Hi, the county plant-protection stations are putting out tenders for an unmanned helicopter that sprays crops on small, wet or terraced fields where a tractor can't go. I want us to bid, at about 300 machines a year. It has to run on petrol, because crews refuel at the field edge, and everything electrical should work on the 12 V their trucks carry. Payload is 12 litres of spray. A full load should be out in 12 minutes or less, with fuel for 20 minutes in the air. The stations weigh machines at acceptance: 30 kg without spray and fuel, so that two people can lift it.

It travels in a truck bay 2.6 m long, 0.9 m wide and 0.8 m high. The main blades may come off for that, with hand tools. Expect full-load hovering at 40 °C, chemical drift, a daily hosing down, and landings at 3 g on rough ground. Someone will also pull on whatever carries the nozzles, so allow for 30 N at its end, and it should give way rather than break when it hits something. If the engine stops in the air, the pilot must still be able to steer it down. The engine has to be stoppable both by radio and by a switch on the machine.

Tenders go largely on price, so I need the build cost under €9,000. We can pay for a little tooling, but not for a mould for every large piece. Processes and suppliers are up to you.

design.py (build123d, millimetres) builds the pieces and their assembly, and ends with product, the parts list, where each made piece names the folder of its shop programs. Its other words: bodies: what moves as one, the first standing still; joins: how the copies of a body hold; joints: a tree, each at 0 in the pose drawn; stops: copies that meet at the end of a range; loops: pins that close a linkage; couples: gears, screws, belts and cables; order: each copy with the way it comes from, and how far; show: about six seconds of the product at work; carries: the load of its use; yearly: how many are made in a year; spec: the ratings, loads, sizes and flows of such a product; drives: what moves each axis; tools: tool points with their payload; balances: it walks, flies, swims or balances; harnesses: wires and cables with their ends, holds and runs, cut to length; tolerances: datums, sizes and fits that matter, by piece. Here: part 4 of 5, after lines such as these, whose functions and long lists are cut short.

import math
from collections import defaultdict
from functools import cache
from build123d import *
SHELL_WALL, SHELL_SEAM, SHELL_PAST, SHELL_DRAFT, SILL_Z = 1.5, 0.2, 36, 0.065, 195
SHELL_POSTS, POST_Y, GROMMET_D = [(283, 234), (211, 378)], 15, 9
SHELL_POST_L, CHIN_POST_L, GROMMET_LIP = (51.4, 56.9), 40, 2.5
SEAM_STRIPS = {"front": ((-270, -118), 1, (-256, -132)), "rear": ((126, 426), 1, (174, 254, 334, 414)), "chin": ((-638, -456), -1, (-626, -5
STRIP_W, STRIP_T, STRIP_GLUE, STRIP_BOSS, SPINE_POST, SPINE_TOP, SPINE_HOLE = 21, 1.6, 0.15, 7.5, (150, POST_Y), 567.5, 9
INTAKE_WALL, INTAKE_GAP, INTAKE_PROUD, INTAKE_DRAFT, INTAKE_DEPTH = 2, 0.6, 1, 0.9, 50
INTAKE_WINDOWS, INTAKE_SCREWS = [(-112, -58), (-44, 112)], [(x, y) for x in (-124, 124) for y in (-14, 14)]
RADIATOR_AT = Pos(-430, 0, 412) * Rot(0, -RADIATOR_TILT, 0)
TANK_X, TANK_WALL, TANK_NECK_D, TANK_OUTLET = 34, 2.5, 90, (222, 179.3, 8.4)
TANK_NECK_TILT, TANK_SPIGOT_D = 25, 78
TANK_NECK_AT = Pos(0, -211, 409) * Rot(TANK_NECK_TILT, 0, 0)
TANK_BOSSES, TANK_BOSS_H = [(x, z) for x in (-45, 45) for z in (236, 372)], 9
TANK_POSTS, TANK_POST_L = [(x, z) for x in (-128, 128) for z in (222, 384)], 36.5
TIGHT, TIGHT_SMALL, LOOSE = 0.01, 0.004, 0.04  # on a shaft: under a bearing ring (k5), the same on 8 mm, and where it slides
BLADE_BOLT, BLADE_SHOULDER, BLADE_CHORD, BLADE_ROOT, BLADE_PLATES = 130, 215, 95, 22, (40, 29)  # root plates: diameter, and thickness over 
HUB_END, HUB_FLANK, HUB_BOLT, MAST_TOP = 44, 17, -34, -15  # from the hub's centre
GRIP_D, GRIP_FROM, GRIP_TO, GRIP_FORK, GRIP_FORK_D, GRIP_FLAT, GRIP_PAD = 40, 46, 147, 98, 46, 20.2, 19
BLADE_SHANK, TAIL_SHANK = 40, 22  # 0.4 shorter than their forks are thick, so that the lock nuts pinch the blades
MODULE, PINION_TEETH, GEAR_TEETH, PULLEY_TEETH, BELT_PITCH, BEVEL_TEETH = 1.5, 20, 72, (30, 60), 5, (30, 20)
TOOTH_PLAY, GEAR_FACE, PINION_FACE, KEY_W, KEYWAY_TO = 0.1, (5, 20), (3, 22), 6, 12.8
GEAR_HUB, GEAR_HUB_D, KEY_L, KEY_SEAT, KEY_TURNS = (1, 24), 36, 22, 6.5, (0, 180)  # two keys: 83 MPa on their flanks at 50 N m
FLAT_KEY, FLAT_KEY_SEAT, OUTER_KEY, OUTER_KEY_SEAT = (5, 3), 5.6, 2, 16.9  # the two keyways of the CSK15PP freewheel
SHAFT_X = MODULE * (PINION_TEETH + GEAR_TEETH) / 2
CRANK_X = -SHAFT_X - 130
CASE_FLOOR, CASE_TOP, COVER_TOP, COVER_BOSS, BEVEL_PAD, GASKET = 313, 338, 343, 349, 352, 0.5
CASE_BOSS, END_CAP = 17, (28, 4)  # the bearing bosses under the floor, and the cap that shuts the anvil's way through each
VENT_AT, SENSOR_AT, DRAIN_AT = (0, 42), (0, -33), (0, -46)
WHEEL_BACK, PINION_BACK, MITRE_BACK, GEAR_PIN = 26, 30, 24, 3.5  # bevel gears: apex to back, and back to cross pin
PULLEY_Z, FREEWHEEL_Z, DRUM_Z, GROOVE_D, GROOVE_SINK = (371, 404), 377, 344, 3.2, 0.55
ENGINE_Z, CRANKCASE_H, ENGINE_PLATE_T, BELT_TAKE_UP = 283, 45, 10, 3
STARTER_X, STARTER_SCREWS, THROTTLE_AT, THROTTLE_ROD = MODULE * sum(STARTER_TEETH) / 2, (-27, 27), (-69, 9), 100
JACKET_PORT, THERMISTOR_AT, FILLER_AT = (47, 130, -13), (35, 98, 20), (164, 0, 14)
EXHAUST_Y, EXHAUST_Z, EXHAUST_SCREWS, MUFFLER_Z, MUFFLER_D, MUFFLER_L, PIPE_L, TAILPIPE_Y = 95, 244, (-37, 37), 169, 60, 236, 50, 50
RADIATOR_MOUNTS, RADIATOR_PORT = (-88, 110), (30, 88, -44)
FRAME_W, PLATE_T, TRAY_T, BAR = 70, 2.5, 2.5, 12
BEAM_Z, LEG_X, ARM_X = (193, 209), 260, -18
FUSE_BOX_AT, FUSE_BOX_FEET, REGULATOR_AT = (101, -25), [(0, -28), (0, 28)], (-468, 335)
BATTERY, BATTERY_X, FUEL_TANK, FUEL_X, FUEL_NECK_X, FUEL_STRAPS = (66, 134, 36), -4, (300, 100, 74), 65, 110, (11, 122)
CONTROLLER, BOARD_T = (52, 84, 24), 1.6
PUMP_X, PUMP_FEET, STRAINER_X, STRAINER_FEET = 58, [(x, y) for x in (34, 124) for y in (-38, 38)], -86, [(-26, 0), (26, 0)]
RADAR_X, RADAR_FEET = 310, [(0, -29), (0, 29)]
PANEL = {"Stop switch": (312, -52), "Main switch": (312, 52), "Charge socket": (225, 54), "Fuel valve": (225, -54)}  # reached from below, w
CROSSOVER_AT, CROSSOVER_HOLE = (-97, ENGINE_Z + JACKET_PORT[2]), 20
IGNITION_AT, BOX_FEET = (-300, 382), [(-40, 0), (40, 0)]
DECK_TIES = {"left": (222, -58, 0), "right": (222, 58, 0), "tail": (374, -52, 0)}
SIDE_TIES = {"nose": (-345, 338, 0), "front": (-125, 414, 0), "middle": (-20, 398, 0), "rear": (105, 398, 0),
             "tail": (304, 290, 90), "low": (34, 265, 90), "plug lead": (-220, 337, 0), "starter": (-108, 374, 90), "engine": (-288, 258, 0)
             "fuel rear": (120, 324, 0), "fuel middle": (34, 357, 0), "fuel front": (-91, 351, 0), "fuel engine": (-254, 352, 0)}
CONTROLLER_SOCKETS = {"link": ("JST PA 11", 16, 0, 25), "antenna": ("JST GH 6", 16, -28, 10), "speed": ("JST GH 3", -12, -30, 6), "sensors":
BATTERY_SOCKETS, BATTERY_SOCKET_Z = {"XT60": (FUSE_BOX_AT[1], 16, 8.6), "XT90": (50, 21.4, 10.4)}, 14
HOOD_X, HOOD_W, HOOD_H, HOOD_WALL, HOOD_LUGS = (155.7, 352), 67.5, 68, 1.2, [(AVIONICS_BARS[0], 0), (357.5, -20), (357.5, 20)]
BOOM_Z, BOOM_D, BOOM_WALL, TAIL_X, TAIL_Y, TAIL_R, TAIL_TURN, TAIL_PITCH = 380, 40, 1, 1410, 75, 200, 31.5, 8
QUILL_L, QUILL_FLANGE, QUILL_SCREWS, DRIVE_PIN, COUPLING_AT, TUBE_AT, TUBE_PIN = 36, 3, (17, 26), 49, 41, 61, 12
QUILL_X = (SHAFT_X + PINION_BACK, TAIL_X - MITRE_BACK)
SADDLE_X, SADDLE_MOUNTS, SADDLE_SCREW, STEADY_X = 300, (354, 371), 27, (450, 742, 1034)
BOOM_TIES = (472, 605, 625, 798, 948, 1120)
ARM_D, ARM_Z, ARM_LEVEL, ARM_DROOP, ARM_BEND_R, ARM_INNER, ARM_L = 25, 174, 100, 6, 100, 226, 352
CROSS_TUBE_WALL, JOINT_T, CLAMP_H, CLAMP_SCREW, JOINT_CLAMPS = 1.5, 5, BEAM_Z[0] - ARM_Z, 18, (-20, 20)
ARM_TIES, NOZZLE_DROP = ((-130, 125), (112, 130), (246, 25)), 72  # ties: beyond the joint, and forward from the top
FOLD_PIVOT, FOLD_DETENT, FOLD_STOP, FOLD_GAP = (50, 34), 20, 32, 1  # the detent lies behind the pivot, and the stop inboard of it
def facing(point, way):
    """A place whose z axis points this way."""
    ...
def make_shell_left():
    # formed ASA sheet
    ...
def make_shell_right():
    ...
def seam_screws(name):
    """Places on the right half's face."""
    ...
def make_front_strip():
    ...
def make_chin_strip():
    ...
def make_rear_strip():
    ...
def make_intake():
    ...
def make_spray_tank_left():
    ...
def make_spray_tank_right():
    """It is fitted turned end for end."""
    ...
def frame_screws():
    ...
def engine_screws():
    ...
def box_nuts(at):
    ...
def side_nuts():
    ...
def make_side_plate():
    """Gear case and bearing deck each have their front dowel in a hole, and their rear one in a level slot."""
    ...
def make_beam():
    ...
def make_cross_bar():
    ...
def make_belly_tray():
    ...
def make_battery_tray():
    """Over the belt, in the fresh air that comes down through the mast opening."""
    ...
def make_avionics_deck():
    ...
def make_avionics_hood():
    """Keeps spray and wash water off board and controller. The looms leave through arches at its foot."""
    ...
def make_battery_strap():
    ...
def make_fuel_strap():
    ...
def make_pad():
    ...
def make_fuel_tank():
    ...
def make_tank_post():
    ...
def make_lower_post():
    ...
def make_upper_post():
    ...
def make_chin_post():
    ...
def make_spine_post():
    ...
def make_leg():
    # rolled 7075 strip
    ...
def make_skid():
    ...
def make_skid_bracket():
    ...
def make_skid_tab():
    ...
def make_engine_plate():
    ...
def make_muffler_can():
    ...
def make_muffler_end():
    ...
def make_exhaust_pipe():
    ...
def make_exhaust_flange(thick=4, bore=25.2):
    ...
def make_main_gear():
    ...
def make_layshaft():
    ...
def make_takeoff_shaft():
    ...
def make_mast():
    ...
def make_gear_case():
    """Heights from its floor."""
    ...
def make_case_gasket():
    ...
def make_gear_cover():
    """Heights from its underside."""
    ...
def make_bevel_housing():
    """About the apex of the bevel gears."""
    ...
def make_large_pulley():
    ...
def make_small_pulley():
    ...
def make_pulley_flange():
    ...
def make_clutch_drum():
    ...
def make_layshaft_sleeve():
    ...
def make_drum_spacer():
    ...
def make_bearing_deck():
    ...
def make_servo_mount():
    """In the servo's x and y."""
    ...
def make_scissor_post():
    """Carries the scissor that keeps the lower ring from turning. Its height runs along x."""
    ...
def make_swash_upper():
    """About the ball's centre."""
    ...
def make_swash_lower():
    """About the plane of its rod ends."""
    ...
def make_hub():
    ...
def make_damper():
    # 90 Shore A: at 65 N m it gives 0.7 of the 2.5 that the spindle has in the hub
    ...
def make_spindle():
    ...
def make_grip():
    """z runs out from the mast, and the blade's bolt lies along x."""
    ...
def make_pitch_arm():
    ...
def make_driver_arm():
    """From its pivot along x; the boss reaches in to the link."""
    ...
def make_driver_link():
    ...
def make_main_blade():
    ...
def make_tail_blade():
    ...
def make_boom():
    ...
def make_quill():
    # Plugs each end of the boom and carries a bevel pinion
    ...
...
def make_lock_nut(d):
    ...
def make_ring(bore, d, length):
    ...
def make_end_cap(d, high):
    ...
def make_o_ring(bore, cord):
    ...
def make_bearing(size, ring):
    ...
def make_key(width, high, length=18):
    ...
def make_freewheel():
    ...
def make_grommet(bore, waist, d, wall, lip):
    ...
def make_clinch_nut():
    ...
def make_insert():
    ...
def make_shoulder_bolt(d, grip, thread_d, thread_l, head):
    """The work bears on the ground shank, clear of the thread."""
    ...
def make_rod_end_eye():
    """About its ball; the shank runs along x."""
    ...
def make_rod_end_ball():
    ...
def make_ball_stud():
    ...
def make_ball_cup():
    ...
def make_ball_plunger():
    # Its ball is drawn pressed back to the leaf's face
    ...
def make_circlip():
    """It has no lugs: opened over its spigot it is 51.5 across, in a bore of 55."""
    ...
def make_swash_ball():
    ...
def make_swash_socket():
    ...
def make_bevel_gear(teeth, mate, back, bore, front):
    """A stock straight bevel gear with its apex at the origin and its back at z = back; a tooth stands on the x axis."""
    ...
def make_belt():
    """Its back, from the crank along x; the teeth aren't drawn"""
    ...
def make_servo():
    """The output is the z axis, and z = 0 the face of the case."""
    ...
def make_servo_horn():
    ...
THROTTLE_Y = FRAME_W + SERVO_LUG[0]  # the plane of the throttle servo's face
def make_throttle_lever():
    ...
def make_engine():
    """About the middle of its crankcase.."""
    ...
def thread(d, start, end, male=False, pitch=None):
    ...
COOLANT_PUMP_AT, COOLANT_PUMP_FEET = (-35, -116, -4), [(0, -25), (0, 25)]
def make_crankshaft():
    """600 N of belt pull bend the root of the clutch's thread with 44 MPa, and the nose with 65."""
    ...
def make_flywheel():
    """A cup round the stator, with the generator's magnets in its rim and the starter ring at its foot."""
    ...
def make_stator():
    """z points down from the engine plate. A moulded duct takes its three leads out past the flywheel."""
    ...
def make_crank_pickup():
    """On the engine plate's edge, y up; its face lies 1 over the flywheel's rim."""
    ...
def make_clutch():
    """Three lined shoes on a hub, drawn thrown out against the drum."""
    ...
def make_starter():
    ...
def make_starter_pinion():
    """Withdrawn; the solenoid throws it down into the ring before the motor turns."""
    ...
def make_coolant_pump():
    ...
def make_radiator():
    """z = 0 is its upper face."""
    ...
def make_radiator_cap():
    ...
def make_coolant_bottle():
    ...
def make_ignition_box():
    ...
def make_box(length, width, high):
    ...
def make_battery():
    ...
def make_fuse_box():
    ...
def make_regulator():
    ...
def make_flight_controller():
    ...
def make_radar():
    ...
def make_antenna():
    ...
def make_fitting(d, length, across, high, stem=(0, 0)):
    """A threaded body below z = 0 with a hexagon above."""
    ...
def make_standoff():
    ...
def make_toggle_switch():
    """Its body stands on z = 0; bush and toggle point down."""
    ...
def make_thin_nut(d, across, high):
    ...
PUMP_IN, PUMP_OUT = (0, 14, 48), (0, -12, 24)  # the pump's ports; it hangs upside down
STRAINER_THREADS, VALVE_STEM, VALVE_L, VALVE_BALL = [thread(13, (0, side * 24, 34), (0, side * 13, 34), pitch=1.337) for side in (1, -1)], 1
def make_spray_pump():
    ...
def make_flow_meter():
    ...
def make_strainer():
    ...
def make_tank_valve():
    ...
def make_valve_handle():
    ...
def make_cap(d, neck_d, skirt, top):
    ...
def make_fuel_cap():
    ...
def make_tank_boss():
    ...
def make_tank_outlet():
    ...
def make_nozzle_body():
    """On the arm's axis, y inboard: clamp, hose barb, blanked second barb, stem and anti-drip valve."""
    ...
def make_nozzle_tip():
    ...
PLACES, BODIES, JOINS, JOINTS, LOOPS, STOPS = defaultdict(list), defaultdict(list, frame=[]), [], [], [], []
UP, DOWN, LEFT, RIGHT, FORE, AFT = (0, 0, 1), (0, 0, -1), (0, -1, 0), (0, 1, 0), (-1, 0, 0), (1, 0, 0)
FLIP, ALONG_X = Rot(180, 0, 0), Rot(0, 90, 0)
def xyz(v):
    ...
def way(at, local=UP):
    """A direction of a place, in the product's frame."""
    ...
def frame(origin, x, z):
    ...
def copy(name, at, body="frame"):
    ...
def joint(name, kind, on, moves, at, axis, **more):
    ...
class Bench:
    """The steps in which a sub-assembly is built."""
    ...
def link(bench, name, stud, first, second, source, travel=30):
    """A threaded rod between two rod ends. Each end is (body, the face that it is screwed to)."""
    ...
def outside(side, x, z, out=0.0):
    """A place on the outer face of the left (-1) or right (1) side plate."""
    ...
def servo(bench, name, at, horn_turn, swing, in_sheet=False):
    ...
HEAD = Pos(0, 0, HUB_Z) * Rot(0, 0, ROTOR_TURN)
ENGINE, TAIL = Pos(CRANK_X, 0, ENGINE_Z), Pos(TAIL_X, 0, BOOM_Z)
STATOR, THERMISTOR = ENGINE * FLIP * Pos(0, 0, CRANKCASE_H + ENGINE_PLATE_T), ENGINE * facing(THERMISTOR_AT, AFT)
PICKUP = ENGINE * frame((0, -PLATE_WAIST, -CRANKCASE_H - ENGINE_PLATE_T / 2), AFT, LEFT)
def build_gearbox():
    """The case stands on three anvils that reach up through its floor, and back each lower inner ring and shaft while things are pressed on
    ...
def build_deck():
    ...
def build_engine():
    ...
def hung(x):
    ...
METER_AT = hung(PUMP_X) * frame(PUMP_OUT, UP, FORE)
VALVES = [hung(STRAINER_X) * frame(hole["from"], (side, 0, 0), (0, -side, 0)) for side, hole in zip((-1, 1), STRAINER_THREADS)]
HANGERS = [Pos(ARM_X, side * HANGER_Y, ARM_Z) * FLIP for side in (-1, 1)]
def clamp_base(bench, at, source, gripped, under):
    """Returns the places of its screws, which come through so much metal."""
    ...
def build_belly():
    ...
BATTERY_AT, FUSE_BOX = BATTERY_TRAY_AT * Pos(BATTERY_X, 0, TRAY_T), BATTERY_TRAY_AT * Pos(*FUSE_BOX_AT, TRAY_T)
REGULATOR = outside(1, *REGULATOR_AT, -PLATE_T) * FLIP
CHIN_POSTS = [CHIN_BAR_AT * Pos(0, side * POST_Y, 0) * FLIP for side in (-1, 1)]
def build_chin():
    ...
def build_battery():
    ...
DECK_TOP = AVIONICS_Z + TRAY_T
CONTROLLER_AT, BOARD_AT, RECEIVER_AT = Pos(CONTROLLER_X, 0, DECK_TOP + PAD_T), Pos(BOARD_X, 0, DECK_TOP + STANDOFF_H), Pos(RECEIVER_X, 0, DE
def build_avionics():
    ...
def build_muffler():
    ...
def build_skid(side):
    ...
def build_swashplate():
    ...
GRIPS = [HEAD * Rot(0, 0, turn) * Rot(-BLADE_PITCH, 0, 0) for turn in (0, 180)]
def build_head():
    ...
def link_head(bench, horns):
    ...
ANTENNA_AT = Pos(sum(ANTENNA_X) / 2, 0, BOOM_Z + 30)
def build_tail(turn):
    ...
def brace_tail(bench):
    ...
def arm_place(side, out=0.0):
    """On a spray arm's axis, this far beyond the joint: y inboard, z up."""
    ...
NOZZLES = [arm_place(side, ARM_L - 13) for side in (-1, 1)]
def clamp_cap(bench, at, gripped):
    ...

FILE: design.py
def build_spray_boom():
    """Each arm folds back by hand, and is meant to give way by itself to a rearward blow only."""
    bench = Bench("spray boom")
    cross = bench.put("Cross tube", frame((ARM_X, 0, ARM_Z), RIGHT, AFT))
    for side, name, nozzle in zip((-1, 1), ("left", "right"), NOZZLES):
        at, wing, (x, y) = arm_place(side), Bench(f"{name} arm", f"{name} arm"), FOLD_PIVOT
        outer, inner = (at * Pos(0, v, 0) for v in JOINT_CLAMPS)
        spot = lambda u, v, down=0: at * Pos(-side * u, v, -CLAMP_H - down)
        leaf_at = lambda down: spot(0, 0, down + JOINT_T) if side < 0 else spot(0, 0, down) * Rot(0, 180, 0)
        gap, under = JOINT_T + FOLD_GAP, 2 * JOINT_T + FOLD_GAP
        screws = clamp_base(bench, inner, -way(at), cross, JOINT_T)
        plate = bench.put("Joint plate", leaf_at(0), -way(at))
        bench.screws("Button screw M4x12", screws)
        clamp_cap(bench, inner, cross)
        stop = bench.put("Cap screw M4x10", spot(x, y + FOLD_STOP))
        arm = wing.put("Spray arm", at * facing((0, -1, 0), LEFT))
        screws = clamp_base(wing, outer, -way(at), arm, under)
        spacer = wing.put("Clamp spacer", spot(0, JOINT_CLAMPS[0], gap), -way(at))
        leaf = wing.put("Arm leaf", leaf_at(gap), -way(at))
        wing.screws("Button screw M4x16", screws)
        clamp_cap(wing, outer, arm)
        wing.put("Nozzle body", nozzle, way(at, LEFT), clamp=arm)
        wing.put("Nozzle tip", nozzle * Pos(0, 0, -NOZZLE_DROP), -way(at))
        bench.take(wing, way(at, LEFT))
        washer = bench.put("Friction washer", spot(x, y, gap), AFT)
        bench.put("Fold bolt", spot(x, y), travel=26)
        bench.put("Ball plunger", spot(x + FOLD_DETENT, y, gap), travel=12, glue=plate)  # threadlocker
        for piece, down in (("Disc spring", 0), ("Washer M6", 1), ("Lock nut M6", 2.6)):
            bench.put(piece, spot(x, y, under + down) * FLIP, travel=20)
        joint(f"{name} fold", "hinge", "frame", wing.body, spot(x, y, gap), way(at) * -side, range=[0, 90], holds_by=[washer, leaf])
        STOPS.extend({"joint": f"{name} fold", "at": angle, "between": pair} for angle, pair in ((0, [spacer, plate]), (90, [leaf, stop])))
    return bench


TANKS = [Pos(TANK_X, 0, 0) * Rot(0, 0, turn) for turn in (0, 180)]
OUTLETS = [tank * Pos(0, -TANK_OUTLET[0], TANK_OUTLET[1]) * Rot(TANK_OUTLET[2], 0, 0) * FLIP for tank in TANKS]


def build_tank(name, at, outlet):
    bench, face = Bench(f"{name} tank"), FRAME_W + PLATE_T + TANK_POST_L
    tank = bench.put(f"Spray tank {name}", at)
    for x, z in TANK_BOSSES:  # spin-welded
        bench.put("Tank boss", at * facing((x, -face - PLATE_T - TANK_BOSS_H, z), RIGHT), weld=tank)
    bench.put("Tank outlet", outlet, weld=tank)
    bench.put("Filler neck", at * TANK_NECK_AT * Pos(0, 0, -15), weld=tank)
    bench.put("Tank carrier", at * frame((0, -face, 0), AFT, LEFT), way(at, RIGHT))
    bench.screws("Button screw M6x10", [at * facing((x, -face, z), RIGHT) for x, z in TANK_BOSSES])
    return bench


def build_strip(name, shell):
    bench = Bench(f"{name} strip")
    strip = bench.put(f"{name.capitalize()} strip", Pos(), glue=shell)  # methacrylate
    for at in seam_screws(name):
        bench.put("Seam insert", at * Pos(0, 0, -SHELL_WALL - STRIP_GLUE), travel=10, press=strip)
    return bench


def side_plate(side):
    bench = Bench(f"{'left' if side < 0 else 'right'} side")
    plate = bench.put("Side plate", frame((0, side * FRAME_W + PLATE_T * (side > 0), 0), AFT, LEFT))
    bench.clinch(plate, [outside(side, x, z, -PLATE_T) * FLIP for x, z in side_nuts()])
    bench.put("Hose grommet", outside(side, *CROSSOVER_AT, -PLATE_T - 2), travel=15, snap=plate)
    bench.each("Tank post", [outside(side, TANK_X + x, z) for x, z in TANK_POSTS])
    bench.screws("Button screw M5x12", [outside(side, TANK_X + x, z, -PLATE_T) * FLIP for x, z in TANK_POSTS])
    for pillar, (x, z) in zip(("Lower post", "Upper post"), SHELL_POSTS):
        bench.put(pillar, outside(side, x, z))
    bench.screws("Button screw M4x12", [outside(side, x, z, -PLATE_T) * FLIP for x, z in SHELL_POSTS])
    return bench


def fasten_side(bench, side):
    bench.screws("Button screw M5x12", [outside(side, x, z) for x, z in frame_screws()])
    bench.each("End washer 6x20", [outside(side, x, z) for x, z in engine_screws()], 10)
    bench.screws("Button screw M6x16", [outside(side, x, z, 2) for x, z in engine_screws()])

def build_helicopter():
    bench, power = Bench("helicopter"), Bench("power unit")
    (gearbox, bevel_turn), (deck, horns), (engine, lever_face) = build_gearbox(), build_deck(), build_engine()
    power.take(gearbox)
    power.take(engine, FORE)
    power.steps.append({"put": [copy("Belt", Pos(CRANK_X, 0, PULLEY_Z[0] + 1.5))], "in_place": "wound"})
    power.take(deck, UP, 260)
    for x in (-SHAFT_X, 0, SHAFT_X):  # once the deck's bearing is on the mast, and the case is off its anvils
        power.put("End cap", Pos(x, 0, CASE_FLOOR - CASE_BOSS), DOWN, 10, press="Gear case-1")
    right = side_plate(1)
    horn_face = servo(right, "throttle servo", frame((CRANK_X + THROTTLE_AT[0] - THROTTLE_ROD, THROTTLE_Y, ENGINE_Z + THROTTLE_AT[1]), AFT, LEFT), 90, [-37.5, 37.5], in_sheet=True)
    right.clinch("Side plate-1", [outside(1, x, z) for x, z in box_nuts(REGULATOR_AT)])
    bench.take(right)
    bench.take(power, LEFT, 280)
    link(bench, "throttle rod", 75, ("throttle servo", horn_face), ("throttle", lever_face), FORE, 300)
    bench.put("Regulator", REGULATOR)
    bench.screws("Button screw M4x8", [REGULATOR * Pos(x, y, 3) for x, y in BOX_FEET])
    for group in (build_belly(), build_chin(), build_battery(), build_avionics()):
        bench.take(group, LEFT, 280)
    bench.put("Beam", Pos(-LEG_X, 0, BEAM_Z[0]), LEFT, 280)
    bench.put("Radiator", RADIATOR_AT, LEFT, 280)
    saddle_at = frame((SADDLE_X, 0, BOOM_Z), RIGHT, AFT)
    bench.put("Boom saddle", saddle_at, LEFT, 280, clamp="Boom-1")
    bench.put("Saddle cap", saddle_at, LEFT, 280, clamp="Boom-1")
    fasten_side(bench, 1)
    bench.take(side_plate(-1), LEFT, 140)
    fasten_side(bench, -1)
    bench.take(build_muffler(), DOWN)
    bench.screws("Button screw M5x12", [Pos(CRANK_X + x, y, EXHAUST_Z - 5) * FLIP for x in EXHAUST_SCREWS for y in (-EXHAUST_Y, EXHAUST_Y)])
    bench.put("Pump seal", COOLANT_PUMP * Pos(0, 0, 0.8), travel=10)
    bench.put("Coolant sensor", THERMISTOR, travel=20)
    bench.put("Radiator cap", RADIATOR_AT * Pos(FILLER_AT))
    for name, at, feet in (("Coolant pump", COOLANT_PUMP, COOLANT_PUMP_FEET), ("Ignition box", IGNITION, BOX_FEET), ("Coolant bottle", BOTTLE, BOX_FEET)):
        bench.put(name, at)
        bench.screws("Button screw M4x8", [at * Pos(u, v, 3) for u, v in feet])
    bench.take(build_spray_boom(), DOWN, 150)
    for at in HANGERS:
        clamp_cap(bench, at, "Cross tube-1")
    for side in ("left", "right"):
        skid, screws = build_skid(side)
        bench.take(skid, DOWN)
        bench.screws("Button screw M6x20", screws)
    bench.take(build_tail(bevel_turn), AFT, 340)
    bench.screws("Button screw M4x12", [Pos(QUILL_X[0] + x, 0, BOOM_Z + 25) for x in QUILL_SCREWS])
    bench.screws("Cap screw M5x45", [saddle_at * facing((side * SADDLE_SCREW, -34, 0), LEFT) for side in (-1, 1)])
    brace_tail(bench)
    bench.take(build_swashplate(), UP, 130)
    bench.take(build_head(), UP, 70)
    bench.put("Hub bolt", HEAD * facing((20, 0, HUB_BOLT), AFT), body="rotor")
    for name, under in (("Washer M6", 0), ("Lock nut M6", 1.6)):
        bench.put(name, HEAD * facing((-20 - under, 0, HUB_BOLT), FORE), travel=20, body="rotor")
    link_head(bench, horns)
    bench.put("Avionics hood", Pos(0, 0, DECK_TOP), travel=160)
    bench.screws("Button screw M4x12", [Pos(x, y, DECK_TOP + 3) for x, y in HOOD_LUGS])
    for side, name, at, outlet in zip((-1, 1), ("left", "right"), TANKS, OUTLETS):
        bench.take(build_tank(name, at, outlet), (0, side * 0.6, 0.8))
        bench.screws("Button screw M5x12", [outside(side, TANK_X + x, z, TANK_POST_L + PLATE_T) for x, z in TANK_POSTS])
    for side, name, chin in zip((-1, 1), ("Shell left", "Shell right"), CHIN_POSTS):
        seats = [chin * Pos(0, 0, CHIN_POST_L), *(outside(side, x, z, length) for (x, z), length in zip(SHELL_POSTS, SHELL_POST_L))]
        half = Bench(name.lower())
        shell = half.put(name, Pos())
        for at in seats:
            half.put("Shell grommet", at, snap=shell)
        if side < 0:
            for strip in SEAM_STRIPS:
                half.take(build_strip(strip, shell), RIGHT)
        bench.take(half)
        bench.steps[-1] = {"put": ["@" + half.name], "path": [[0, side * 30, 0], [0, 0, 3], [0, side * 320, 0]]}  # over the tank's neck
        faces = [at * Pos(0, 0, 2 * GROMMET_LIP + SHELL_WALL) for at in seats]
        bench.each("Shell washer", faces, 10)
        bench.screws("Button screw M4x16", [at * Pos(0, 0, 1) for at in faces])
    bench.put("Spine screw", Pos(*SPINE_POST, SPINE_TOP + 3))
    bench.each("Seam screw", [at * Pos(0, 0, 0.04) for strip in SEAM_STRIPS for at in seam_screws(strip)], 14)
    bench.put("Intake", Pos(), travel=160)
    bench.screws("Button screw M4x8", [RADIATOR_AT * Pos(x, y, INTAKE_WALL) for x, y in INTAKE_SCREWS])
    bench.each("Tank cap", [tank * TANK_NECK_AT for tank in TANKS])
    for k, grip in enumerate(GRIPS, 1):
        bench.put("Main blade", grip, way(grip, AFT), body=f"grip {k}")
        bench.put("Main blade bolt", grip * Pos(BLADE_BOLT, 0, GRIP_FLAT), body=f"grip {k}")
        for name, under in (("Washer M8", 0), ("Lock nut M8", 1.6)):
            bench.put(name, grip * Pos(BLADE_BOLT, 0, -GRIP_FLAT - under) * FLIP, travel=20, body=f"grip {k}")
    return bench.steps


COOLANT_PUMP, IGNITION, BOTTLE = ENGINE * frame(COOLANT_PUMP_AT, UP, FORE), outside(-1, *IGNITION_AT), outside(1, *IGNITION_AT)
ORDER = build_helicopter()


# ---------------------------------------------------------------- wiring and hoses

def lead(on, at, out, by="lead", **more):
    return {"on": on, "by": by, "at": xyz(at), "out": xyz(out), **more}


def barb(on, at, point, out):
    return lead(on, at * Pos(*point), way(at, out), "fitting")


def plug(reference):
    return {"board": "Power board-1", "ref": reference}


def controller_socket(name):
    kind, x, y, _ = CONTROLLER_SOCKETS[name]
    return lead("Flight controller-1", CONTROLLER_AT * Pos(x, y, CONTROLLER[2]), UP, kind, row=RIGHT)


def battery_socket(kind):
    return lead("Battery-1", BATTERY_AT * Pos(BATTERY[0] / 2, BATTERY_SOCKETS[kind][0], BATTERY_SOCKET_Z), AFT, kind, row=RIGHT)


def panel_lead(name, by="lead"):
    return lead(f"{name}-1", (*PANEL[name], BEAM_Z[1] + TRAY_T + 20), UP, by)


def servo_lead(k, point=(42, 0, -48), out=DOWN):
    at = PLACES["Servo"][k - 1]
    return lead(f"Servo-{k}", at * Pos(*point), way(at, out))


def side_tie(name, side, off, along=FORE):
    """off: from the plate to the bundle's middle, negative inside the frame."""
    x, z, _ = SIDE_TIES[name]
    return {"tie": f"Side plate-{1 + (side < 0)}", "at": [x, side * (FRAME_W + PLATE_T * (off > 0) + off), z], "along": along}


def deck_tie(name, off, along=FORE):
    return {"tie": "Avionics deck-1", "at": [*DECK_TIES[name][:2], DECK_TOP + off], "along": along}


def servo_wires(source, first, servo_end, k):
    cores = ((f"SERVO{k}", "red", 2.5), ("GND", "black", 2.5), (f"PWM{k}", "white", 0.01))
    return [[net, f"{source}.{first + n}", f"{servo_end}.{1 + n}", f"AWG22 {colour}", amps] for n, (net, colour, amps) in enumerate(cores)]


def sensor_wires(source, first, sensor, *signals):
    cores = zip(("+5V", "GND", *signals), ("red", "black", "yellow", "green", "blue", "white"))
    return [[net, f"{source}.{first + n}", f"{sensor}.{1 + n}", f"AWG26 {colour}", 0.3 if n < 2 else 0.01] for n, (net, colour) in enumerate(cores)]


def pair(source, first, load, nets, gauge, amps):
    return [[net, f"{source}.{first + n}", f"{load}.{1 + n}", f"AWG{gauge} silicone {'black' if net == 'GND' or net.endswith('_N') else 'red'}", amps] for n, net in enumerate(nets)]


def line(name, after, kind, d, start, end, route, **holds):
    """One hose or cable from end to end."""
    return {"name": name, "after": after, "ends": {"a": start, "b": end}, "holds": holds, "runs": [["a", *route, "b"]], "cables": [{"kind": kind, "d": d, "from": "a", "to": "b"}]}


def braided(*via):
    return {"via": list(via), "cover": "braid"}


# Rails
#   CELL   12.8 V starter battery with protection and a 60 A slow fuse: starter 45 A by AWG8 and XT90 (Starter), and the fuse box beside it (Battery)
#   GEN    15 A fuse: flywheel generator (Stator) and regulator, 14.2 V and up to 14 A (Right). It carries the 9.3 A of flight and charges the battery; either alone flies the helicopter
#   CHARGE  5 A fuse: charge socket, by AWG18 (Right)
#   MAIN   15 A fuse: to the main switch, by AWG14 (Right)
#   BAT    from the main switch by AWG14 and XT60 to the power board (J1, Right), which makes the rest
#   RUN    10 A fuse, through the stop switch (J2): feeds PUMP_P and ENG, so the switch stops engine and spray
#   PUMP_P  5 A fuse: spray pump 3 A, switched by Q1 (J2, Belly)
#   ENG     4 A fuse: coolant pump 1.3 A, ignition 1 A by Q3, starter relay 0.25 A by Q2 (J4, Left)
#   SERVO1 to 5, a 3 A fuse each: servos of 0.7 A, 2.5 A stalled, with their own drivers and position sensors (J3, Right; J4, Left; J5, Tail)
#   +5V     step-down converter, 1 A: flight controller (J6, Link), and from it speed sensor (Left), receiver, radar, flow meter (Right), antenna (Tail)
#   VSENSE  an eleventh of the board's supply, by which the controller warns and lands (J6, Link); it also reads the coolant sensor (Right)
#   The crank pickup is fed by the ignition box and times it (Pickup). From a distance the pilot stops the engine by radio, through Q3. There is no brake and no fan.
# Coolant: pump, left jacket, crossover hose, right jacket, hot hose, radiator, cold hose. It is filled at the radiator's cap before the shell goes on.
# Each hose is pushed over its barb and has an ear clamp; it is drawn to the barb's tip, without the clamp
WIRED = "Hub bolt-1"
HARNESSES = [
    {"name": "Link", "after": WIRED, "ends": {"board": plug("J6"), "ctl": controller_socket("link")}, "holds": {},
     "runs": [["board", 80, [222, 0, 478], "ctl"]],
     "wires": [[net, f"board.{n}", f"ctl.{n}", f"AWG24 {('red', 'black', 'white')[min(n - 1, 2)]}", 1 if n < 3 else 0.01]
               for n, net in enumerate("+5V GND PWM2 PWM3 PWM4 PWM5 PWM1 PUMP_ON START_ON IGN_ON VSENSE".split(), 1)]},
    {"name": "Left", "after": WIRED,
     "ends": {"board": plug("J4"), "ctl": controller_socket("speed"), "servo": servo_lead(1), "speed": lead("Speed sensor-1", (*SENSOR_AT, COVER_BOSS + 18), UP),
              "coolant": lead("Coolant pump-1", COOLANT_PUMP * Pos(50, 0, 20), UP), "ignition": lead("Ignition box-1", IGNITION * Pos(33, 14, 14), AFT),
              "relay": lead("Starter-1", ENGINE * Pos(STARTER_X, -21.5, 24), LEFT)},
     "holds": {"deck": deck_tie("left", 4), "rear": side_tie("rear", -1, 4), "middle": side_tie("middle", -1, 3.5), "front": side_tie("front", -1, 3.5)},
     "runs": [["board", 95, [264, -48, 468], [250, -58, 445], "deck"], braided("deck", 140, [185, -66, 436], [150, -80, 410], "rear"), braided("rear", 135, "middle", 115, "front"),
              ["deck", 100, [196, -54, 440], [180, -48, 470], "ctl"], ["rear", 175, [60, -82, 412], [-10, -88, 444], "servo"],
              ["rear", 145, [78, -78, 388], [58, -66, 374], [20, -42, 387], "speed"], ["front", 150, [-200, -84, 402], "ignition"],
              ["front", 175, [-190, -92, 388], [-245, -112, 352], "coolant"], ["front", 195, [-152, -84, 385], [-154, -88, 322], [-156, -70, 302], [-138, -42, 306], "relay"]],
     "wires": [*servo_wires("board", 1, "servo", 1), *pair("board", 4, "coolant", ("ENG", "GND"), 22, 1.3), *pair("board", 6, "ignition", ("ENG", "IGN_N"), 22, 1),
               *pair("board", 8, "relay", ("ENG", "START_N"), 22, 0.25), *sensor_wires("ctl", 1, "speed", "SPEED")]},
    {"name": "Right", "after": WIRED,
     "ends": {"supply": plug("J1"), "board": plug("J3"), "ctl": controller_socket("sensors"), "fuses": lead("Fuse box-1", FUSE_BOX * Pos(0, 22, 14), RIGHT), "front servo": servo_lead(2), "rear servo": servo_lead(3),
              "throttle": servo_lead(4, (50, 0, -42), AFT), "flow": lead("Flow meter-1", METER_AT * Pos(0, -14, 10), RIGHT),
              "radar": lead("Height radar-1", hung(RADAR_X) * Pos(22, 0, 8), AFT), "receiver": lead("Receiver-1", RECEIVER_AT * Pos(0, 30, 7), RIGHT),
              "main": panel_lead("Main switch"), "charge": panel_lead("Charge socket"),
              "regulator": lead("Regulator-1", REGULATOR * Pos(33, 10, 10), AFT), "coolant": lead("Coolant sensor-1", THERMISTOR * Pos(0, 0, 13), AFT)},
     "holds": {"deck": deck_tie("right", 6.5), "rear": side_tie("rear", 1, 6), "middle": side_tie("middle", 1, 5), "fork": {"at": [-62, 82, 403], "along": FORE}, "front": side_tie("front", 1, 4.5),
               "engine": side_tie("fuel engine", 1, 4.5), "nose": side_tie("nose", 1, -4.5), "low": side_tie("low", 1, 2, DOWN), "tail": side_tie("tail", 1, -5.5, DOWN)},
     "runs": [["supply", 155, [305, 48, 485], [270, 60, 445], "deck"], ["board", 95, [266, 46, 466], [250, 56, 446], "deck"], ["receiver", 180, [360, 56, 437], [290, 57, 432], "deck"],
              braided("deck", 285, [300, 68, 438], [346, 82, 424], [340, 62, 350], "tail"), ["tail", 155, [322, 38, 250], [352, 12, 215], "radar"],
              ["tail", 65, "main"], ["tail", 135, [285, 50, 256], [245, 52, 266], "charge"], ["deck", 100, [196, 52, 444], [180, 46, 472], "ctl"],
              braided("deck", 170, [185, 68, 438], [150, 82, 412], "rear"), braided("rear", 135, "middle", 45, "fork", 67, "front"),
              ["fork", 145, [-90, 88, 422], [-92, 60, 444], "fuses"], ["front", 145, [-146, 84, 395], [-128, 94, 330], "coolant"],
              braided("front", 150, [-190, 80, 382], "engine", 97, [-300, 73, 344], "nose"), ["nose", 95, "regulator"], ["front", 245, [-195, 94, 378], [-262, 100, 330], "throttle"],
              ["rear", 210, [50, 84, 418], [-30, 86, 444], [-56, 76, 448], "front servo"], ["rear", 150, [76, 82, 416], [84, 60, 442], [92, 26, 448], "rear servo"],
              ["rear", 175, [60, 80, 375], [36, 82, 325], "low", 135, [42, 77, 200], [48, 55, 185], "flow"]],
     "wires": [["GND", "supply.1", "fuses.1", "AWG14 silicone black", 10], ["MAIN", "fuses.2", "main.1", "AWG14 silicone red", 10], ["BAT", "main.2", "supply.2", "AWG14 silicone red", 10],
               *pair("fuses", 3, "regulator", ("GND", "GEN"), 14, 14), *pair("fuses", 5, "charge", ("GND", "CHARGE"), 18, 2.5),
               ["COOLANT", "ctl.11", "coolant.1", "AWG26 PTFE yellow", 0.01], ["GND", "ctl.12", "coolant.2", "AWG26 PTFE black", 0.01],
               *servo_wires("board", 1, "front servo", 2), *servo_wires("board", 4, "rear servo", 3),
               *servo_wires("board", 7, "throttle", 4), *sensor_wires("ctl", 1, "flow", "FLOW"), *sensor_wires("ctl", 4, "receiver", "SBUS"),
               *sensor_wires("ctl", 7, "radar", "RADAR_TX", "RADAR_RX")]},
    {"name": "Belly", "after": WIRED,
     "ends": {"board": plug("J2"), "switch": panel_lead("Stop switch"), "pump": lead("Spray pump-1", hung(PUMP_X) * Pos(155, 0, 38), AFT)},
     "holds": {"tail": side_tie("tail", -1, -4.5, DOWN)},
     "runs": [braided("board", 260, [330, -58, 478], [346, -80, 440], [338, -62, 350], "tail"), ["tail", 65, "switch"], ["tail", 195, [280, -50, 252], [234, -12, 228], [233, -4, 190], "pump"]],
     "wires": [*pair("board", 1, "switch", ("SW", "RUN"), 18, 5.6), *pair("board", 3, "pump", ("PUMP_P", "PUMP_N"), 18, 3)]},
    {"name": "Battery", "after": WIRED, "ends": {"battery": battery_socket("XT60"), "fuses": lead("Fuse box-1", FUSE_BOX * Pos(-14, 0, BATTERY_SOCKET_Z), FORE)}, "holds": {},
     "runs": [["battery", 44, "fuses"]], "wires": pair("battery", 1, "fuses", ("GND", "CELL"), 12, 14)},
    {"name": "Starter", "after": WIRED, "ends": {"battery": battery_socket("XT90"), "starter": lead("Starter-1", ENGINE * Pos(STARTER_X, 21.5, 16), RIGHT)},
     "holds": {"plate": side_tie("starter", 1, -7, DOWN)},
     "runs": [["battery", 100, [-112, 56, 432], "plate", 125, [-106, 61, 325], [-126, 54, 301], "starter"]], "wires": pair("battery", 1, "starter", ("GND", "CELL"), 8, 45)},
    {"name": "Stator", "after": WIRED, "ends": {"stator": lead("Generator stator-1", STATOR * Pos(-8, -53, -15), FORE), "regulator": lead("Regulator-1", REGULATOR * Pos(33, -8, 10), AFT)},
     "holds": {"plate": side_tie("engine", 1, -4), "chin": side_tie("chin", 1, -4, UP)},
     "runs": [braided("stator", 90, "plate", 145, [-370, 62, 262], "chin", 55, "regulator")],
     "wires": [[f"PHASE{n}", f"stator.{n}", f"regulator.{n}", "AWG16 silicone yellow", 11] for n in (1, 2, 3)]},
    {"name": "Pickup", "after": WIRED, "ends": {"pickup": lead("Crank pickup-1", PICKUP * Pos(-14, 9, 6), FORE), "ignition": lead("Ignition box-1", IGNITION * Pos(-18, -22, 8), DOWN)},
     "holds": {"plate": side_tie("engine", -1, -2.5)},
     "runs": [["pickup", 85, "plate", 130, [-316, -62, 285], [-316, -64, 322], "ignition"]],
     "cables": [{"kind": "3x0.14 screened silicone cable", "d": 3.4, "from": "pickup", "to": "ignition",
                 "cores": [[net, str(n), str(n), colour, 0.02] for n, (net, colour) in enumerate((("HALL_5V", "red"), ("HALL_GND", "black"), ("TRIGGER", "white")), 1)]}]},
    {"name": "Tail", "after": WIRED,
     "ends": {"board": plug("J5"), "ctl": controller_socket("antenna"), "servo": servo_lead(5, (50, 0, -42), AFT), "antenna": lead("Antenna-1", ANTENNA_AT * Pos(-44, 0, 4), FORE)},
     "holds": {"deck": deck_tie("tail", 3, AFT), **{f"boom {k}": {"tie": "Boom-1", "at": [x, 0, BOOM_Z - BOOM_D / 2 - 3], "along": AFT} for k, x in enumerate(BOOM_TIES, 1)}},
     "runs": [["board", 85, [343, -30, 464], [352, -48, 440], "deck"], braided("ctl", 225, [235, -20, 486], [310, -18, 482], [350, -44, 446], "deck"),
              braided("deck", 160, [418, -44, 412], [440, -18, 362], "boom 1", 133.5, "boom 2", 20.2, "boom 3", 173.5, "boom 4", 170, [841, 0, 333], [885, 0, 330], "boom 5"),
              braided("boom 5", 174, "boom 6", 95, [1148, 24, 366], "servo"), braided("boom 5", 140, [975, 18, 362], [966, 28, 392], [952, 10, 412], "antenna")],
     "wires": [*servo_wires("board", 1, "servo", 5), *sensor_wires("ctl", 1, "antenna", "GNSS_TX", "GNSS_RX", "CAN_H", "CAN_L")]},
    line("Left plug lead", WIRED, "black silicone ignition cable", 5, lead("Ignition box-1", IGNITION * Pos(20, -10, 24), LEFT), lead("Engine-1", ENGINE * Pos(0, -176, 5), UP),
         [175, [-255, -135, 370], [-208, -170, 335]]),
    line("Right plug lead", WIRED, "black silicone ignition cable", 5, lead("Ignition box-1", IGNITION * Pos(-2, -22, 19), DOWN), lead("Engine-1", ENGINE * Pos(0, 176, 13), UP),
         [268, [-300, -62, 338], [-298, 0, 334], [-296, 62, 328], [-275, 82, 329], "plate", 175, [-186, 110, 342], [-197, 168, 332]], plate=side_tie("plug lead", 1, 3, AFT)),
    line("Fuel hose", WIRED, "orange firesleeved FKM hose 7x3", 7, barb("Fuel cap-1", PLACES["Fuel cap"][0], (0, -14, 8), LEFT), barb("Engine-1", ENGINE, (-84, -24, THROTTLE_AT[1]), LEFT),
         [93, [168, -50, 321], "rear", 102, [86, -64, 346], [58, -73, 356], "middle", 129, "front", 168, "engine", 106, [-283, -64, 322]],
         **{name: side_tie(f"fuel {name}", -1, 4 if name == "middle" else -4) for name in ("rear", "middle", "front", "engine")}),
    line("Vent hose", WIRED, "yellow PU hose 6x3", 6, barb("Fuel cap-1", PLACES["Fuel cap"][0], (0, 14, 8), RIGHT),  # a full tank overflows here, under the belly
         {"by": "open", "at": [SIDE_TIES["vent"][0], FRAME_W + PLATE_T + 3.5, 172], "out": UP}, [160, [188, 58, 306], [204, 77, 262], "plate", 38.2], plate=side_tie("vent", 1, 3.5, DOWN)),
    line("Filler hose", WIRED, "yellow PU hose 6x3", 6, barb("Fuel cap-1", PLACES["Fuel cap"][0], (14, 0, 8), AFT), panel_lead("Fuel valve", "fitting"), [135, [222, -26, 308]]),
    line("Cold hose", WIRED, "black silicone hose 14x10", 14, barb("Radiator-1", RADIATOR_AT, (RADIATOR_PORT[0], -RADIATOR_PORT[1], RADIATOR_PORT[2]), DOWN),
         barb("Coolant pump-1", COOLANT_PUMP, (0, 0, 48), UP), [165]),
    line("Hot hose", WIRED, "black silicone hose 14x10", 14, barb("Radiator-1", RADIATOR_AT, RADIATOR_PORT, DOWN), barb("Engine-1", ENGINE, (-47, 130, 16), FORE), [195, [-335, 120, 312]]),
    line("Crossover hose", WIRED, "black silicone hose 14x10", 14, *(barb("Engine-1", ENGINE, (JACKET_PORT[0], side * JACKET_PORT[1], JACKET_PORT[2]), AFT) for side in (1, -1)),
         [333, *([CROSSOVER_AT[0], y, CROSSOVER_AT[1]] for y in (FRAME_W + 6, 0, -FRAME_W - 6))]),
    line("Overflow hose", WIRED, "black silicone hose 5x3", 5, barb("Radiator-1", RADIATOR_AT, (FILLER_AT[0], 21, -5), RIGHT),
         barb("Coolant bottle-1", BOTTLE, (40, -14, 16), AFT), [135, [-258, 66, 447], [-236, 88, 418]]),
    line("Pump hose", WIRED, "clear PVC hose 10x7", 10, barb("Strainer-1", hung(STRAINER_X), (30, 0, 62), AFT), barb("Spray pump-1", hung(PUMP_X), Vector(PUMP_IN) - (14, 0, 0), FORE), [104])]
for k, (name, side) in enumerate((("Left", -1), ("Right", 1))):
    ties = {f"tie {n}": {"tie": f"Spray arm-{k + 1}" if out > 0 else "Cross tube-1", "at": xyz(arm_place(side, out) * Rot(0, side * turn, 0) * Pos(0, 0, ARM_D / 2 + 4.5)), "along": xyz(way(arm_place(side), LEFT))}
            for n, (out, turn) in enumerate(ARM_TIES, 1)}
    HARNESSES += [
        line(f"{name} tank hose", "@right tank", "clear PVC hose 10x7", 10, barb(f"Tank outlet-{k + 1}", OUTLETS[k], (0, 0, 16), UP),
             barb(f"Tank valve-{k + 1}", VALVES[k], (0, 0, VALVE_L), UP), [360, [-5, side * 228, 108], [-56, side * 225, 92], [-105, side * 195, 125], [-105, side * 120, 170]]),
        line(f"{name} nozzle hose", WIRED, "clear PU hose 8x5", 8, barb("Flow meter-1", METER_AT, (0, -side * 17, 32), (0, -side, 0)), barb(f"Nozzle body-{k + 1}", NOZZLES[k], (0, 24, 19), RIGHT),
             [207 - 11 * side, [18, side * 80, 176], [-12, side * 140, 150], "tie 1", 295, *(xyz(arm_place(side, out) * Pos(side * x, 0, z)) for out, x, z in ((-75, 14, -46), (0, 10, -60), (58, 12, -42))),
              "tie 2", 139, "tie 3", 70], **ties)]


def copies(name, piece):
    return [at * piece for at in PLACES[name]]


def shoulder_bolt(size, grip, d, length):
    return {"bought": f"shoulder screw {size} x {grip}, M{d}, class 12.9", "finish": "blackened steel", "material": "steel", "threads": [thread(d, (0, 0, -grip), (0, 0, -grip - length), True)]}


if __name__ == "__main__":
    assembly = Compound(children=[
        *copies("Gear case", make_gear_case()),  # Gear case
        *copies("Bearing 6004 inner", make_bearing("6004", "inner")),  # Bearing 6004 inner
        *copies("Bearing 6004 outer", make_bearing("6004", "outer")),  # Bearing 6004 outer
        *copies("Bearing 6202 inner", make_bearing("6202", "inner")),  # Bearing 6202 inner
        *copies("Bearing 6202 outer", make_bearing("6202", "outer")),  # Bearing 6202 outer
        *copies("Mast", make_mast()),  # Mast
        *copies("Key", make_key(KEY_W + 2 * TIGHT, KEY_W, KEY_L)),  # Key
        *copies("Main gear", make_main_gear()),  # Main gear
        *copies("Gear cover", make_gear_cover()),  # Gear cover
        *copies("Layshaft", make_layshaft()),  # Layshaft
        *copies("Takeoff shaft", make_takeoff_shaft()),  # Takeoff shaft
        *copies("Mast seal", make_ring(25.02, 35, 7)),  # Mast seal
        *copies("Layshaft seal", make_ring(20.02, 30, 7)),  # Layshaft seal
        *copies("End cap", make_end_cap(*END_CAP)),  # End cap
        *copies("Vent", make_fitting(6, 8, 10, 4, (9, 6))),  # Vent
        *copies("Speed sensor", make_fitting(8, 24, 12, 4, (8, 14))),  # Speed sensor
        *copies("Pin 3x12", make_pin(3, 12)),  # Pin 3x12
        *copies("Case gasket", make_case_gasket()),  # Case gasket
        *copies("Cap screw M4x12", make_cap_screw(4, 12)),  # Cap screw M4x12
        *copies("Drain plug", make_fitting(6, 8, 10, 4)),  # Drain plug
        *copies("Bevel wheel", make_bevel_gear(*BEVEL_TEETH, WHEEL_BACK, 10, 12)),  # Bevel wheel
        *copies("Spring pin", make_ring(1.8, 3.06, 16)),  # Spring pin
        *copies("Bevel housing", make_bevel_housing()),  # Bevel housing
        *copies("Cap screw M4x60", make_cap_screw(4, 60)),  # Cap screw M4x60
        *copies("Large pulley", make_large_pulley()),  # Large pulley
        *copies("Freewheel", make_freewheel()),  # Freewheel
        *copies("Outer key", make_key(OUTER_KEY, OUTER_KEY)),  # Outer key
        *copies("Layshaft sleeve", make_layshaft_sleeve()),  # Layshaft sleeve
        *copies("Flat key", make_key(FLAT_KEY[0] + 2 * TIGHT, FLAT_KEY[1])),  # Flat key
        *copies("End washer 6x20", make_ring(6.4, 20, 2)),  # End washer 6x20
        *copies("Button screw M6x12", make_button_screw(6, 12)),  # Button screw M6x12
        *copies("Bearing deck", make_bearing_deck()),  # Bearing deck
        *copies("Servo mount", make_servo_mount()),  # Servo mount
        *copies("Servo", make_servo()),  # Servo
        *copies("Servo horn", make_servo_horn()),  # Servo horn
        *copies("Button screw M4x8", make_button_screw(4, 8)),  # Button screw M4x8
        *copies("Scissor post", make_scissor_post()),  # Scissor post
        *copies("Engine", make_engine()),  # Engine
        *copies("Crankshaft", make_crankshaft()),  # Crankshaft
        *copies("Throttle lever", make_throttle_lever()),  # Throttle lever
        *copies("Engine plate", make_engine_plate()),  # Engine plate
        *copies("Button screw M6x20", make_button_screw(6, 20)),  # Button screw M6x20
        *copies("Starter", make_starter()),  # Starter
        *copies("Button screw M5x12", make_button_screw(5, 12)),  # Button screw M5x12
        *copies("Flywheel", make_flywheel()),  # Flywheel
        *copies("Clutch", make_clutch()),  # Clutch
        *copies("Small pulley", make_small_pulley()),  # Small pulley
        *copies("Bearing 6901 inner", make_bearing("6901", "inner")),  # Bearing 6901 inner
        *copies("Bearing 6901 outer", make_bearing("6901", "outer")),  # Bearing 6901 outer
        *copies("Drum spacer", make_drum_spacer()),  # Drum spacer
        *copies("Clutch drum", make_clutch_drum()),  # Clutch drum
        *copies("Pulley flange", make_pulley_flange()),  # Pulley flange
        *copies("Cap screw M4x40", make_cap_screw(4, 40)),  # Cap screw M4x40
        *copies("End washer 6x15", make_ring(6.4, 15, 2)),  # End washer 6x15
        *copies("Belt", make_belt()),  # Belt
        *copies("Side plate", make_side_plate()),  # Side plate
        *copies("Clinch nut", make_clinch_nut()),  # Clinch nut
        *copies("Tank post", make_tank_post()),  # Tank post
        *copies("Lower post", make_lower_post()),  # Lower post
        *copies("Upper post", make_upper_post()),  # Upper post
        *copies("Button screw M4x12", make_button_screw(4, 12)),  # Button screw M4x12
        *copies("Lock nut M4", make_lock_nut(4)),  # Lock nut M4
        *copies("Threaded rod M4x75", make_threaded_rod(4, 75)),  # Threaded rod M4x75
        *copies("Rod end eye", make_rod_end_eye()),  # Rod end eye
        *copies("Rod end ball", make_rod_end_ball()),  # Rod end ball
        *copies("Cap screw M4x16", make_cap_screw(4, 16)),  # Cap screw M4x16
        *copies("Belly tray", make_belly_tray()),  # Belly tray
        *copies("Beam", make_beam()),  # Beam
        *copies("Clamp base", make_clamp_base()),  # Clamp base
        *copies("Spray pump", make_spray_pump()),  # Spray pump
        *copies("Strainer", make_strainer()),  # Strainer
        *copies("Height radar", make_radar()),  # Height radar
        *copies("Flow meter", make_flow_meter()),  # Flow meter
        *copies("Stop switch", make_toggle_switch()),  # Stop switch
        *copies("Panel nut", make_thin_nut(12, 15, 3)),  # Panel nut
        *copies("Main switch", make_toggle_switch()),  # Main switch
        *copies("Charge socket", make_fitting(12, 11, 15, 4, (13, 16))),  # Charge socket
        *copies("Fuel valve", make_fitting(12, 11, 15, 12, (4, 8))),  # Fuel valve
        *copies("Pad", make_pad()),  # Pad
        *copies("Fuel tank", make_fuel_tank()),  # Fuel tank
        *copies("Fuel cap", make_fuel_cap()),  # Fuel cap
        *copies("Fuel strap", make_fuel_strap()),  # Fuel strap
        *copies("Button screw M4x6", make_button_screw(4, 6)),  # Button screw M4x6
        *copies("Battery tray", make_battery_tray()),  # Battery tray
        *copies("Cross bar", make_cross_bar()),  # Cross bar
        *copies("Chin post", make_chin_post()),  # Chin post
        *copies("Battery", make_battery()),  # Battery
        *copies("Battery strap", make_battery_strap()),  # Battery strap
        *copies("Avionics deck", make_avionics_deck()),  # Avionics deck
        *copies("Standoff", make_standoff()),  # Standoff
        *copies("Lock nut M3", make_lock_nut(3)),  # Lock nut M3
        *copies("Power board", make_power_board()),  # Power board
        *copies("Button screw M3x6", make_button_screw(3, 6)),  # Button screw M3x6
        *copies("Flight controller", make_flight_controller()),  # Flight controller
        *copies("Receiver", make_box(28, 60, 14)),  # Receiver
        *copies("Radiator", make_radiator()),  # Radiator
        *copies("Boom saddle", make_boom_saddle()),  # Boom saddle
        *copies("Saddle cap", make_saddle_cap()),  # Saddle cap
        *copies("Button screw M6x16", make_button_screw(6, 16)),  # Button screw M6x16
        *copies("Muffler can", make_muffler_can()),  # Muffler can
        *copies("Muffler end", make_muffler_end()),  # Muffler end
        *copies("Exhaust pipe", make_exhaust_pipe()),  # Exhaust pipe
        *copies("Exhaust flange", make_exhaust_flange()),  # Exhaust flange
        *copies("Exhaust gasket", make_exhaust_flange(1, 22)),  # Exhaust gasket
        *copies("Coolant pump", make_coolant_pump()),  # Coolant pump
        *copies("Ignition box", make_ignition_box()),  # Ignition box
        *copies("Coolant bottle", make_coolant_bottle()),  # Coolant bottle
        *copies("Cross tube", make_cross_tube()),  # Cross tube
        *copies("Spray arm", make_spray_arm()),  # Spray arm
        *copies("Joint plate", make_joint_plate()),  # Joint plate
        *copies("Clamp cap", make_clamp_cap()),  # Clamp cap
        *copies("Cap screw M4x30", make_cap_screw(4, 30)),  # Cap screw M4x30
        *copies("Nozzle body", make_nozzle_body()),  # Nozzle body
        *copies("Nozzle tip", make_nozzle_tip()),  # Nozzle tip
        *copies("Skid", make_skid()),  # Skid
        *copies("Skid bracket", make_skid_bracket()),  # Skid bracket
        *copies("Skid tab", make_skid_tab()),  # Skid tab
        *copies("Leg", make_leg()),  # Leg
        *copies("Button screw M5x8", make_button_screw(5, 8)),  # Button screw M5x8
        *copies("Boom", make_boom()),  # Boom
        *copies("Brace collar", make_brace_collar()),  # Brace collar
        *copies("Antenna collar", make_antenna_collar()),  # Antenna collar
        *copies("Servo collar", make_servo_collar()),  # Servo collar
        *copies("Guard collar", make_guard_collar()),  # Guard collar
        *copies("Drive tube", make_drive_tube()),  # Drive tube
        *copies("Bearing 6802 inner", make_bearing("6802", "inner")),  # Bearing 6802 inner
        *copies("Bearing 6802 outer", make_bearing("6802", "outer")),  # Bearing 6802 outer
        *copies("Bearing cushion", make_bearing_cushion()),  # Bearing cushion
        *copies("Coupling", make_coupling()),  # Coupling
        *copies("Tail housing", make_tail_housing()),  # Tail housing
        *copies("Bearing 698 inner", make_bearing("698", "inner")),  # Bearing 698 inner
        *copies("Bearing 698 outer", make_bearing("698", "outer")),  # Bearing 698 outer
        *copies("Quill", make_quill()),  # Quill
        *copies("Stub shaft", make_stub_shaft()),  # Stub shaft
        *copies("Mitre gear", make_bevel_gear(20, 20, MITRE_BACK, 8, 11)),  # Mitre gear
        *copies("Tail shaft", make_tail_shaft()),  # Tail shaft
        *copies("Tail spacer", make_tail_spacer()),  # Tail spacer
        *copies("Tail cover", make_tail_cover()),  # Tail cover
        *copies("Cap screw M3x8", make_cap_screw(3, 8)),  # Cap screw M3x8
        *copies("Crank bracket", make_crank_bracket()),  # Crank bracket

        *copies("Cap screw M3x25", make_cap_screw(3, 25)),  # Cap screw M3x25
        *copies("Slider ring", make_slider_ring()),  # Slider ring
        *copies("Bearing 6800 inner", make_bearing("6800", "inner")),  # Bearing 6800 inner
        *copies("Bearing 6800 outer", make_bearing("6800", "outer")),  # Bearing 6800 outer
        *copies("Tail slider", make_tail_slider()),  # Tail slider
        *copies("Tail yoke", make_tail_yoke()),  # Tail yoke
        *copies("Ball stud", make_ball_stud()),  # Ball stud
        *copies("Ball cup", make_ball_cup()),  # Ball cup
        *copies("Tail hub", make_tail_hub()),  # Tail hub
        *copies("Tail grip", make_tail_grip()),  # Tail grip
        *copies("Bearing MR148 inner", make_bearing("MR148", "inner")),  # Bearing MR148 inner
        *copies("Bearing MR148 outer", make_bearing("MR148", "outer")),  # Bearing MR148 outer
        *copies("Tail thrust shim", make_ring(10.2, 16, 0.5)),  # Tail thrust shim
        *copies("Tail blade", make_tail_blade()),  # Tail blade
        *copies("Tail blade bolt", make_shoulder_bolt(5, TAIL_SHANK, 4, 7, 9)),  # Tail blade bolt
        *copies("Tail link", make_tail_link()),  # Tail link
        *copies("Pivot screw 4x4", make_pivot_screw(4, 4)),  # Pivot screw 4x4
        *copies("Bellcrank", make_bellcrank()),  # Bellcrank
        *copies("Pivot screw 5x8", make_pivot_screw(5, 8)),  # Pivot screw 5x8
        *copies("Bevel pinion", make_bevel_gear(*BEVEL_TEETH[::-1], PINION_BACK, 8, 17)),  # Bevel pinion
        *copies("Threaded rod M4x110", make_threaded_rod(4, 110)),  # Threaded rod M4x110
        *copies("Tail guard", make_tail_guard()),  # Tail guard
        *copies("Guard sleeve", make_guard_sleeve()),  # Guard sleeve
        *copies("Set screw M4x5", make_set_screw(4, 5)),  # Set screw M4x5
        *copies("Antenna", make_antenna()),  # Antenna
        *copies("Cap screw M5x45", make_cap_screw(5, 45)),  # Cap screw M5x45
        *copies("Brace", make_brace()),  # Brace
        *copies("Threaded rod M4x20", make_threaded_rod(4, 20)),  # Threaded rod M4x20
        *copies("Cap screw M4x45", make_cap_screw(4, 45)),  # Cap screw M4x45
        *copies("Swash lower ring", make_swash_lower()),  # Swash lower ring
        *copies("Bearing 6809 inner", make_bearing("6809", "inner")),  # Bearing 6809 inner
        *copies("Bearing 6809 outer", make_bearing("6809", "outer")),  # Bearing 6809 outer
        *copies("Swash upper ring", make_swash_upper()),  # Swash upper ring
        *copies("Swash socket", make_swash_socket()),  # Swash socket
        *copies("Swash ball", make_swash_ball()),  # Swash ball
        *copies("Circlip", make_circlip()),  # Circlip
        *copies("Hub", make_hub()),  # Hub
        *copies("Damper", make_damper()),  # Damper
        *copies("Spindle", make_spindle()),  # Spindle
        *copies("Grip", make_grip()),  # Grip
        *copies("Bearing 6902 inner", make_bearing("6902", "inner")),  # Bearing 6902 inner
        *copies("Bearing 6902 outer", make_bearing("6902", "outer")),  # Bearing 6902 outer
        *copies("Pitch arm", make_pitch_arm()),  # Pitch arm
        *copies("Damper shim", make_ring(15.1, 19, 2)),  # Damper shim
        *copies("Thrust shim", make_ring(22, 27.9, 1)),  # Thrust shim
        *copies("Thrust 51102 housing ring", make_ring(16, 28, 5.98)),  # Thrust 51102 housing ring
        *copies("Thrust 51102 shaft ring", make_ring(15.02, 28, 3)),  # Thrust 51102 shaft ring
        *copies("Washer M10", make_ring(10.5, 20, 2)),  # Washer M10
        *copies("Button screw M10x20", make_button_screw(10, 20)),  # Button screw M10x20
        *copies("Lock nut M8", make_lock_nut(8)),  # Lock nut M8
        *copies("Threaded rod M4x30", make_threaded_rod(4, 30)),  # Threaded rod M4x30
        *copies("Driver link", make_driver_link()),  # Driver link
        *copies("Driver arm", make_driver_arm()),  # Driver arm
        *copies("Threaded rod M4x90", make_threaded_rod(4, 90)),  # Threaded rod M4x90
        *copies("Spray tank left", make_spray_tank_left()),  # Spray tank left
        *copies("Tank boss", make_tank_boss()),  # Tank boss
        *copies("Tank outlet", make_tank_outlet()),  # Tank outlet
        *copies("Filler neck", make_ring(TANK_SPIGOT_D, TANK_NECK_D, 15)),  # Filler neck
        *copies("Tank carrier", make_tank_carrier()),  # Tank carrier
        *copies("Button screw M6x10", make_button_screw(6, 10)),  # Button screw M6x10
        *copies("Spray tank right", make_spray_tank_right()),  # Spray tank right
        *copies("Shell left", make_shell_left()),  # Shell left
        *copies("Shell grommet", make_grommet(4, GROMMET_D, 11, SHELL_WALL, GROMMET_LIP)),  # Shell grommet
        *copies("Shell washer", make_ring(4.3, 12, 1)),  # Shell washer
        *copies("Button screw M4x16", make_button_screw(4, 16)),  # Button screw M4x16
        *copies("Shell right", make_shell_right()),  # Shell right
        *copies("Intake", make_intake()),  # Intake
        *copies("Tank cap", make_cap(102, TANK_NECK_D, 15, 6)),  # Tank cap
        *copies("Main blade", make_main_blade()),  # Main blade
        *copies("Main blade bolt", make_shoulder_bolt(10, BLADE_SHANK, 8, 13, 16)),  # Main blade bolt
        *copies("Washer M8", make_ring(8.4, 16, 1.6)),  # Washer M8
        *copies("Hub bolt", make_shoulder_bolt(8, 40, 6, 11, 13)),  # Hub bolt
        *copies("Washer M6", make_ring(6.4, 12, 1.6)),  # Washer M6
        *copies("Lock nut M6", make_lock_nut(6)),  # Lock nut M6
        *copies("Thrust F8 housing ring", make_ring(8.2, 16, 3.5)),  # Thrust F8 housing ring
        *copies("Thrust F8 shaft ring", make_ring(8.02, 15.8, 1.5)),  # Thrust F8 shaft ring
        *copies("Washer M4", make_ring(4.3, 12, 1.6)),  # Washer M4
        *copies("Cap screw M4x10", make_cap_screw(4, 10)),  # Cap screw M4x10
        *copies("Slider keeper", make_slider_keeper()),  # Slider keeper
        *copies("Gear shim", make_ring(20.1, 26, GEAR_HUB[0])),  # Gear shim
        *copies("Starter pinion", make_starter_pinion()),  # Starter pinion
        *copies("Generator stator", make_stator()),  # Generator stator
        *copies("Crank pickup", make_crank_pickup()),  # Crank pickup
        *copies("Trigger magnet", make_pin(6, 3)),  # Trigger magnet
        *copies("Pump seal", make_o_ring(12, 2)),  # Pump seal
        *copies("Coolant sensor", make_fitting(8, 10, 12, 5, (8, 8))),  # Coolant sensor
        *copies("Radiator cap", make_radiator_cap()),  # Radiator cap
        *copies("Button screw M4x20", make_button_screw(4, 20)),  # Button screw M4x20
        *copies("Button screw M4x25", make_button_screw(4, 25)),  # Button screw M4x25
        *copies("Avionics hood", make_avionics_hood()),  # Avionics hood
        *copies("Fuse box", make_fuse_box()),  # Fuse box
        *copies("Regulator", make_regulator()),  # Regulator
        *copies("Front strip", make_front_strip()),  # Front strip
        *copies("Rear strip", make_rear_strip()),  # Rear strip
        *copies("Chin strip", make_chin_strip()),  # Chin strip
        *copies("Spine post", make_spine_post()),  # Spine post
        *copies("Seam insert", make_insert()),  # Seam insert
        *copies("Seam screw", make_button_screw(3, 6)),  # Seam screw
        *copies("Spine screw", make_button_screw(4, 12)),  # Spine screw
        *copies("Arm leaf", make_arm_leaf()),  # Arm leaf
        *copies("Clamp spacer", make_clamp_spacer()),  # Clamp spacer
        *copies("Fold bolt", make_shoulder_bolt(8, 12, 6, 11, 13)),  # Fold bolt
        *copies("Friction washer", make_ring(8.2, 30, FOLD_GAP)),  # Friction washer
        *copies("Disc spring", make_ring(8.2, 16, 1)),  # Disc spring
        *copies("Ball plunger", make_ball_plunger()),  # Ball plunger
        *copies("Tank valve", make_tank_valve()),  # Tank valve
        *copies("Valve handle", make_valve_handle()),  # Valve handle
        *copies("Hose grommet", make_grommet(15, CROSSOVER_HOLE, 23, PLATE_T, 2)),  # Hose grommet
        *copies("Flywheel nut", make_thin_nut(12, 19, 6)),  # Flywheel nut
    ])

PIECES = {
    "Shell left": {"folder": "shell_left", "material": "ASA", "finish": "white plastic"},
    "Shell right": {"folder": "shell_right", "material": "ASA", "finish": "white plastic"},
    "Intake": {"folder": "intake", "material": "ASA", "finish": "black plastic"},
    "Spray tank left": {"folder": "spray_tank_left", "material": "HDPE", "finish": "white plastic"},
    "Spray tank right": {"folder": "spray_tank_right", "material": "HDPE", "finish": "white plastic"},
    "Fuel tank": {"folder": "fuel_tank", "material": "HDPE", "finish": "white plastic", "threads": [thread(36, (FUEL_NECK_X, 0, FUEL_TANK[2] + 22), (FUEL_NECK_X, 0, FUEL_TANK[2] + 8), True, 3)]},
    "Main blade": {"bought": "carbon rotor blade 1100 x 95 of a matched pair, nose-weighted to 25% chord, bushed root 29 for a 10 bolt, proved at 25 kN, 1500 rpm",
                   "finish": "black plastic", "material": "carbon fibre", "grams": 700},
    "Tail blade": {"bought": "carbon tail rotor blade 165 x 40 of a matched pair, balanced at 25% chord, bushed root 16.4 for a 5 bolt, proved at 3 kN, 8000 rpm",
                   "finish": "black plastic", "material": "carbon fibre", "grams": 18},
    "Side plate": {"folder": "side_plate", "material": "aluminium 6061-T6", "finish": "black anodised"},
    "Belly tray": {"folder": "belly_tray", "material": "aluminium 6061-T6", "finish": "black anodised"},
    "Battery tray": {"folder": "battery_tray", "material": "aluminium 6061-T6", "finish": "black anodised"},
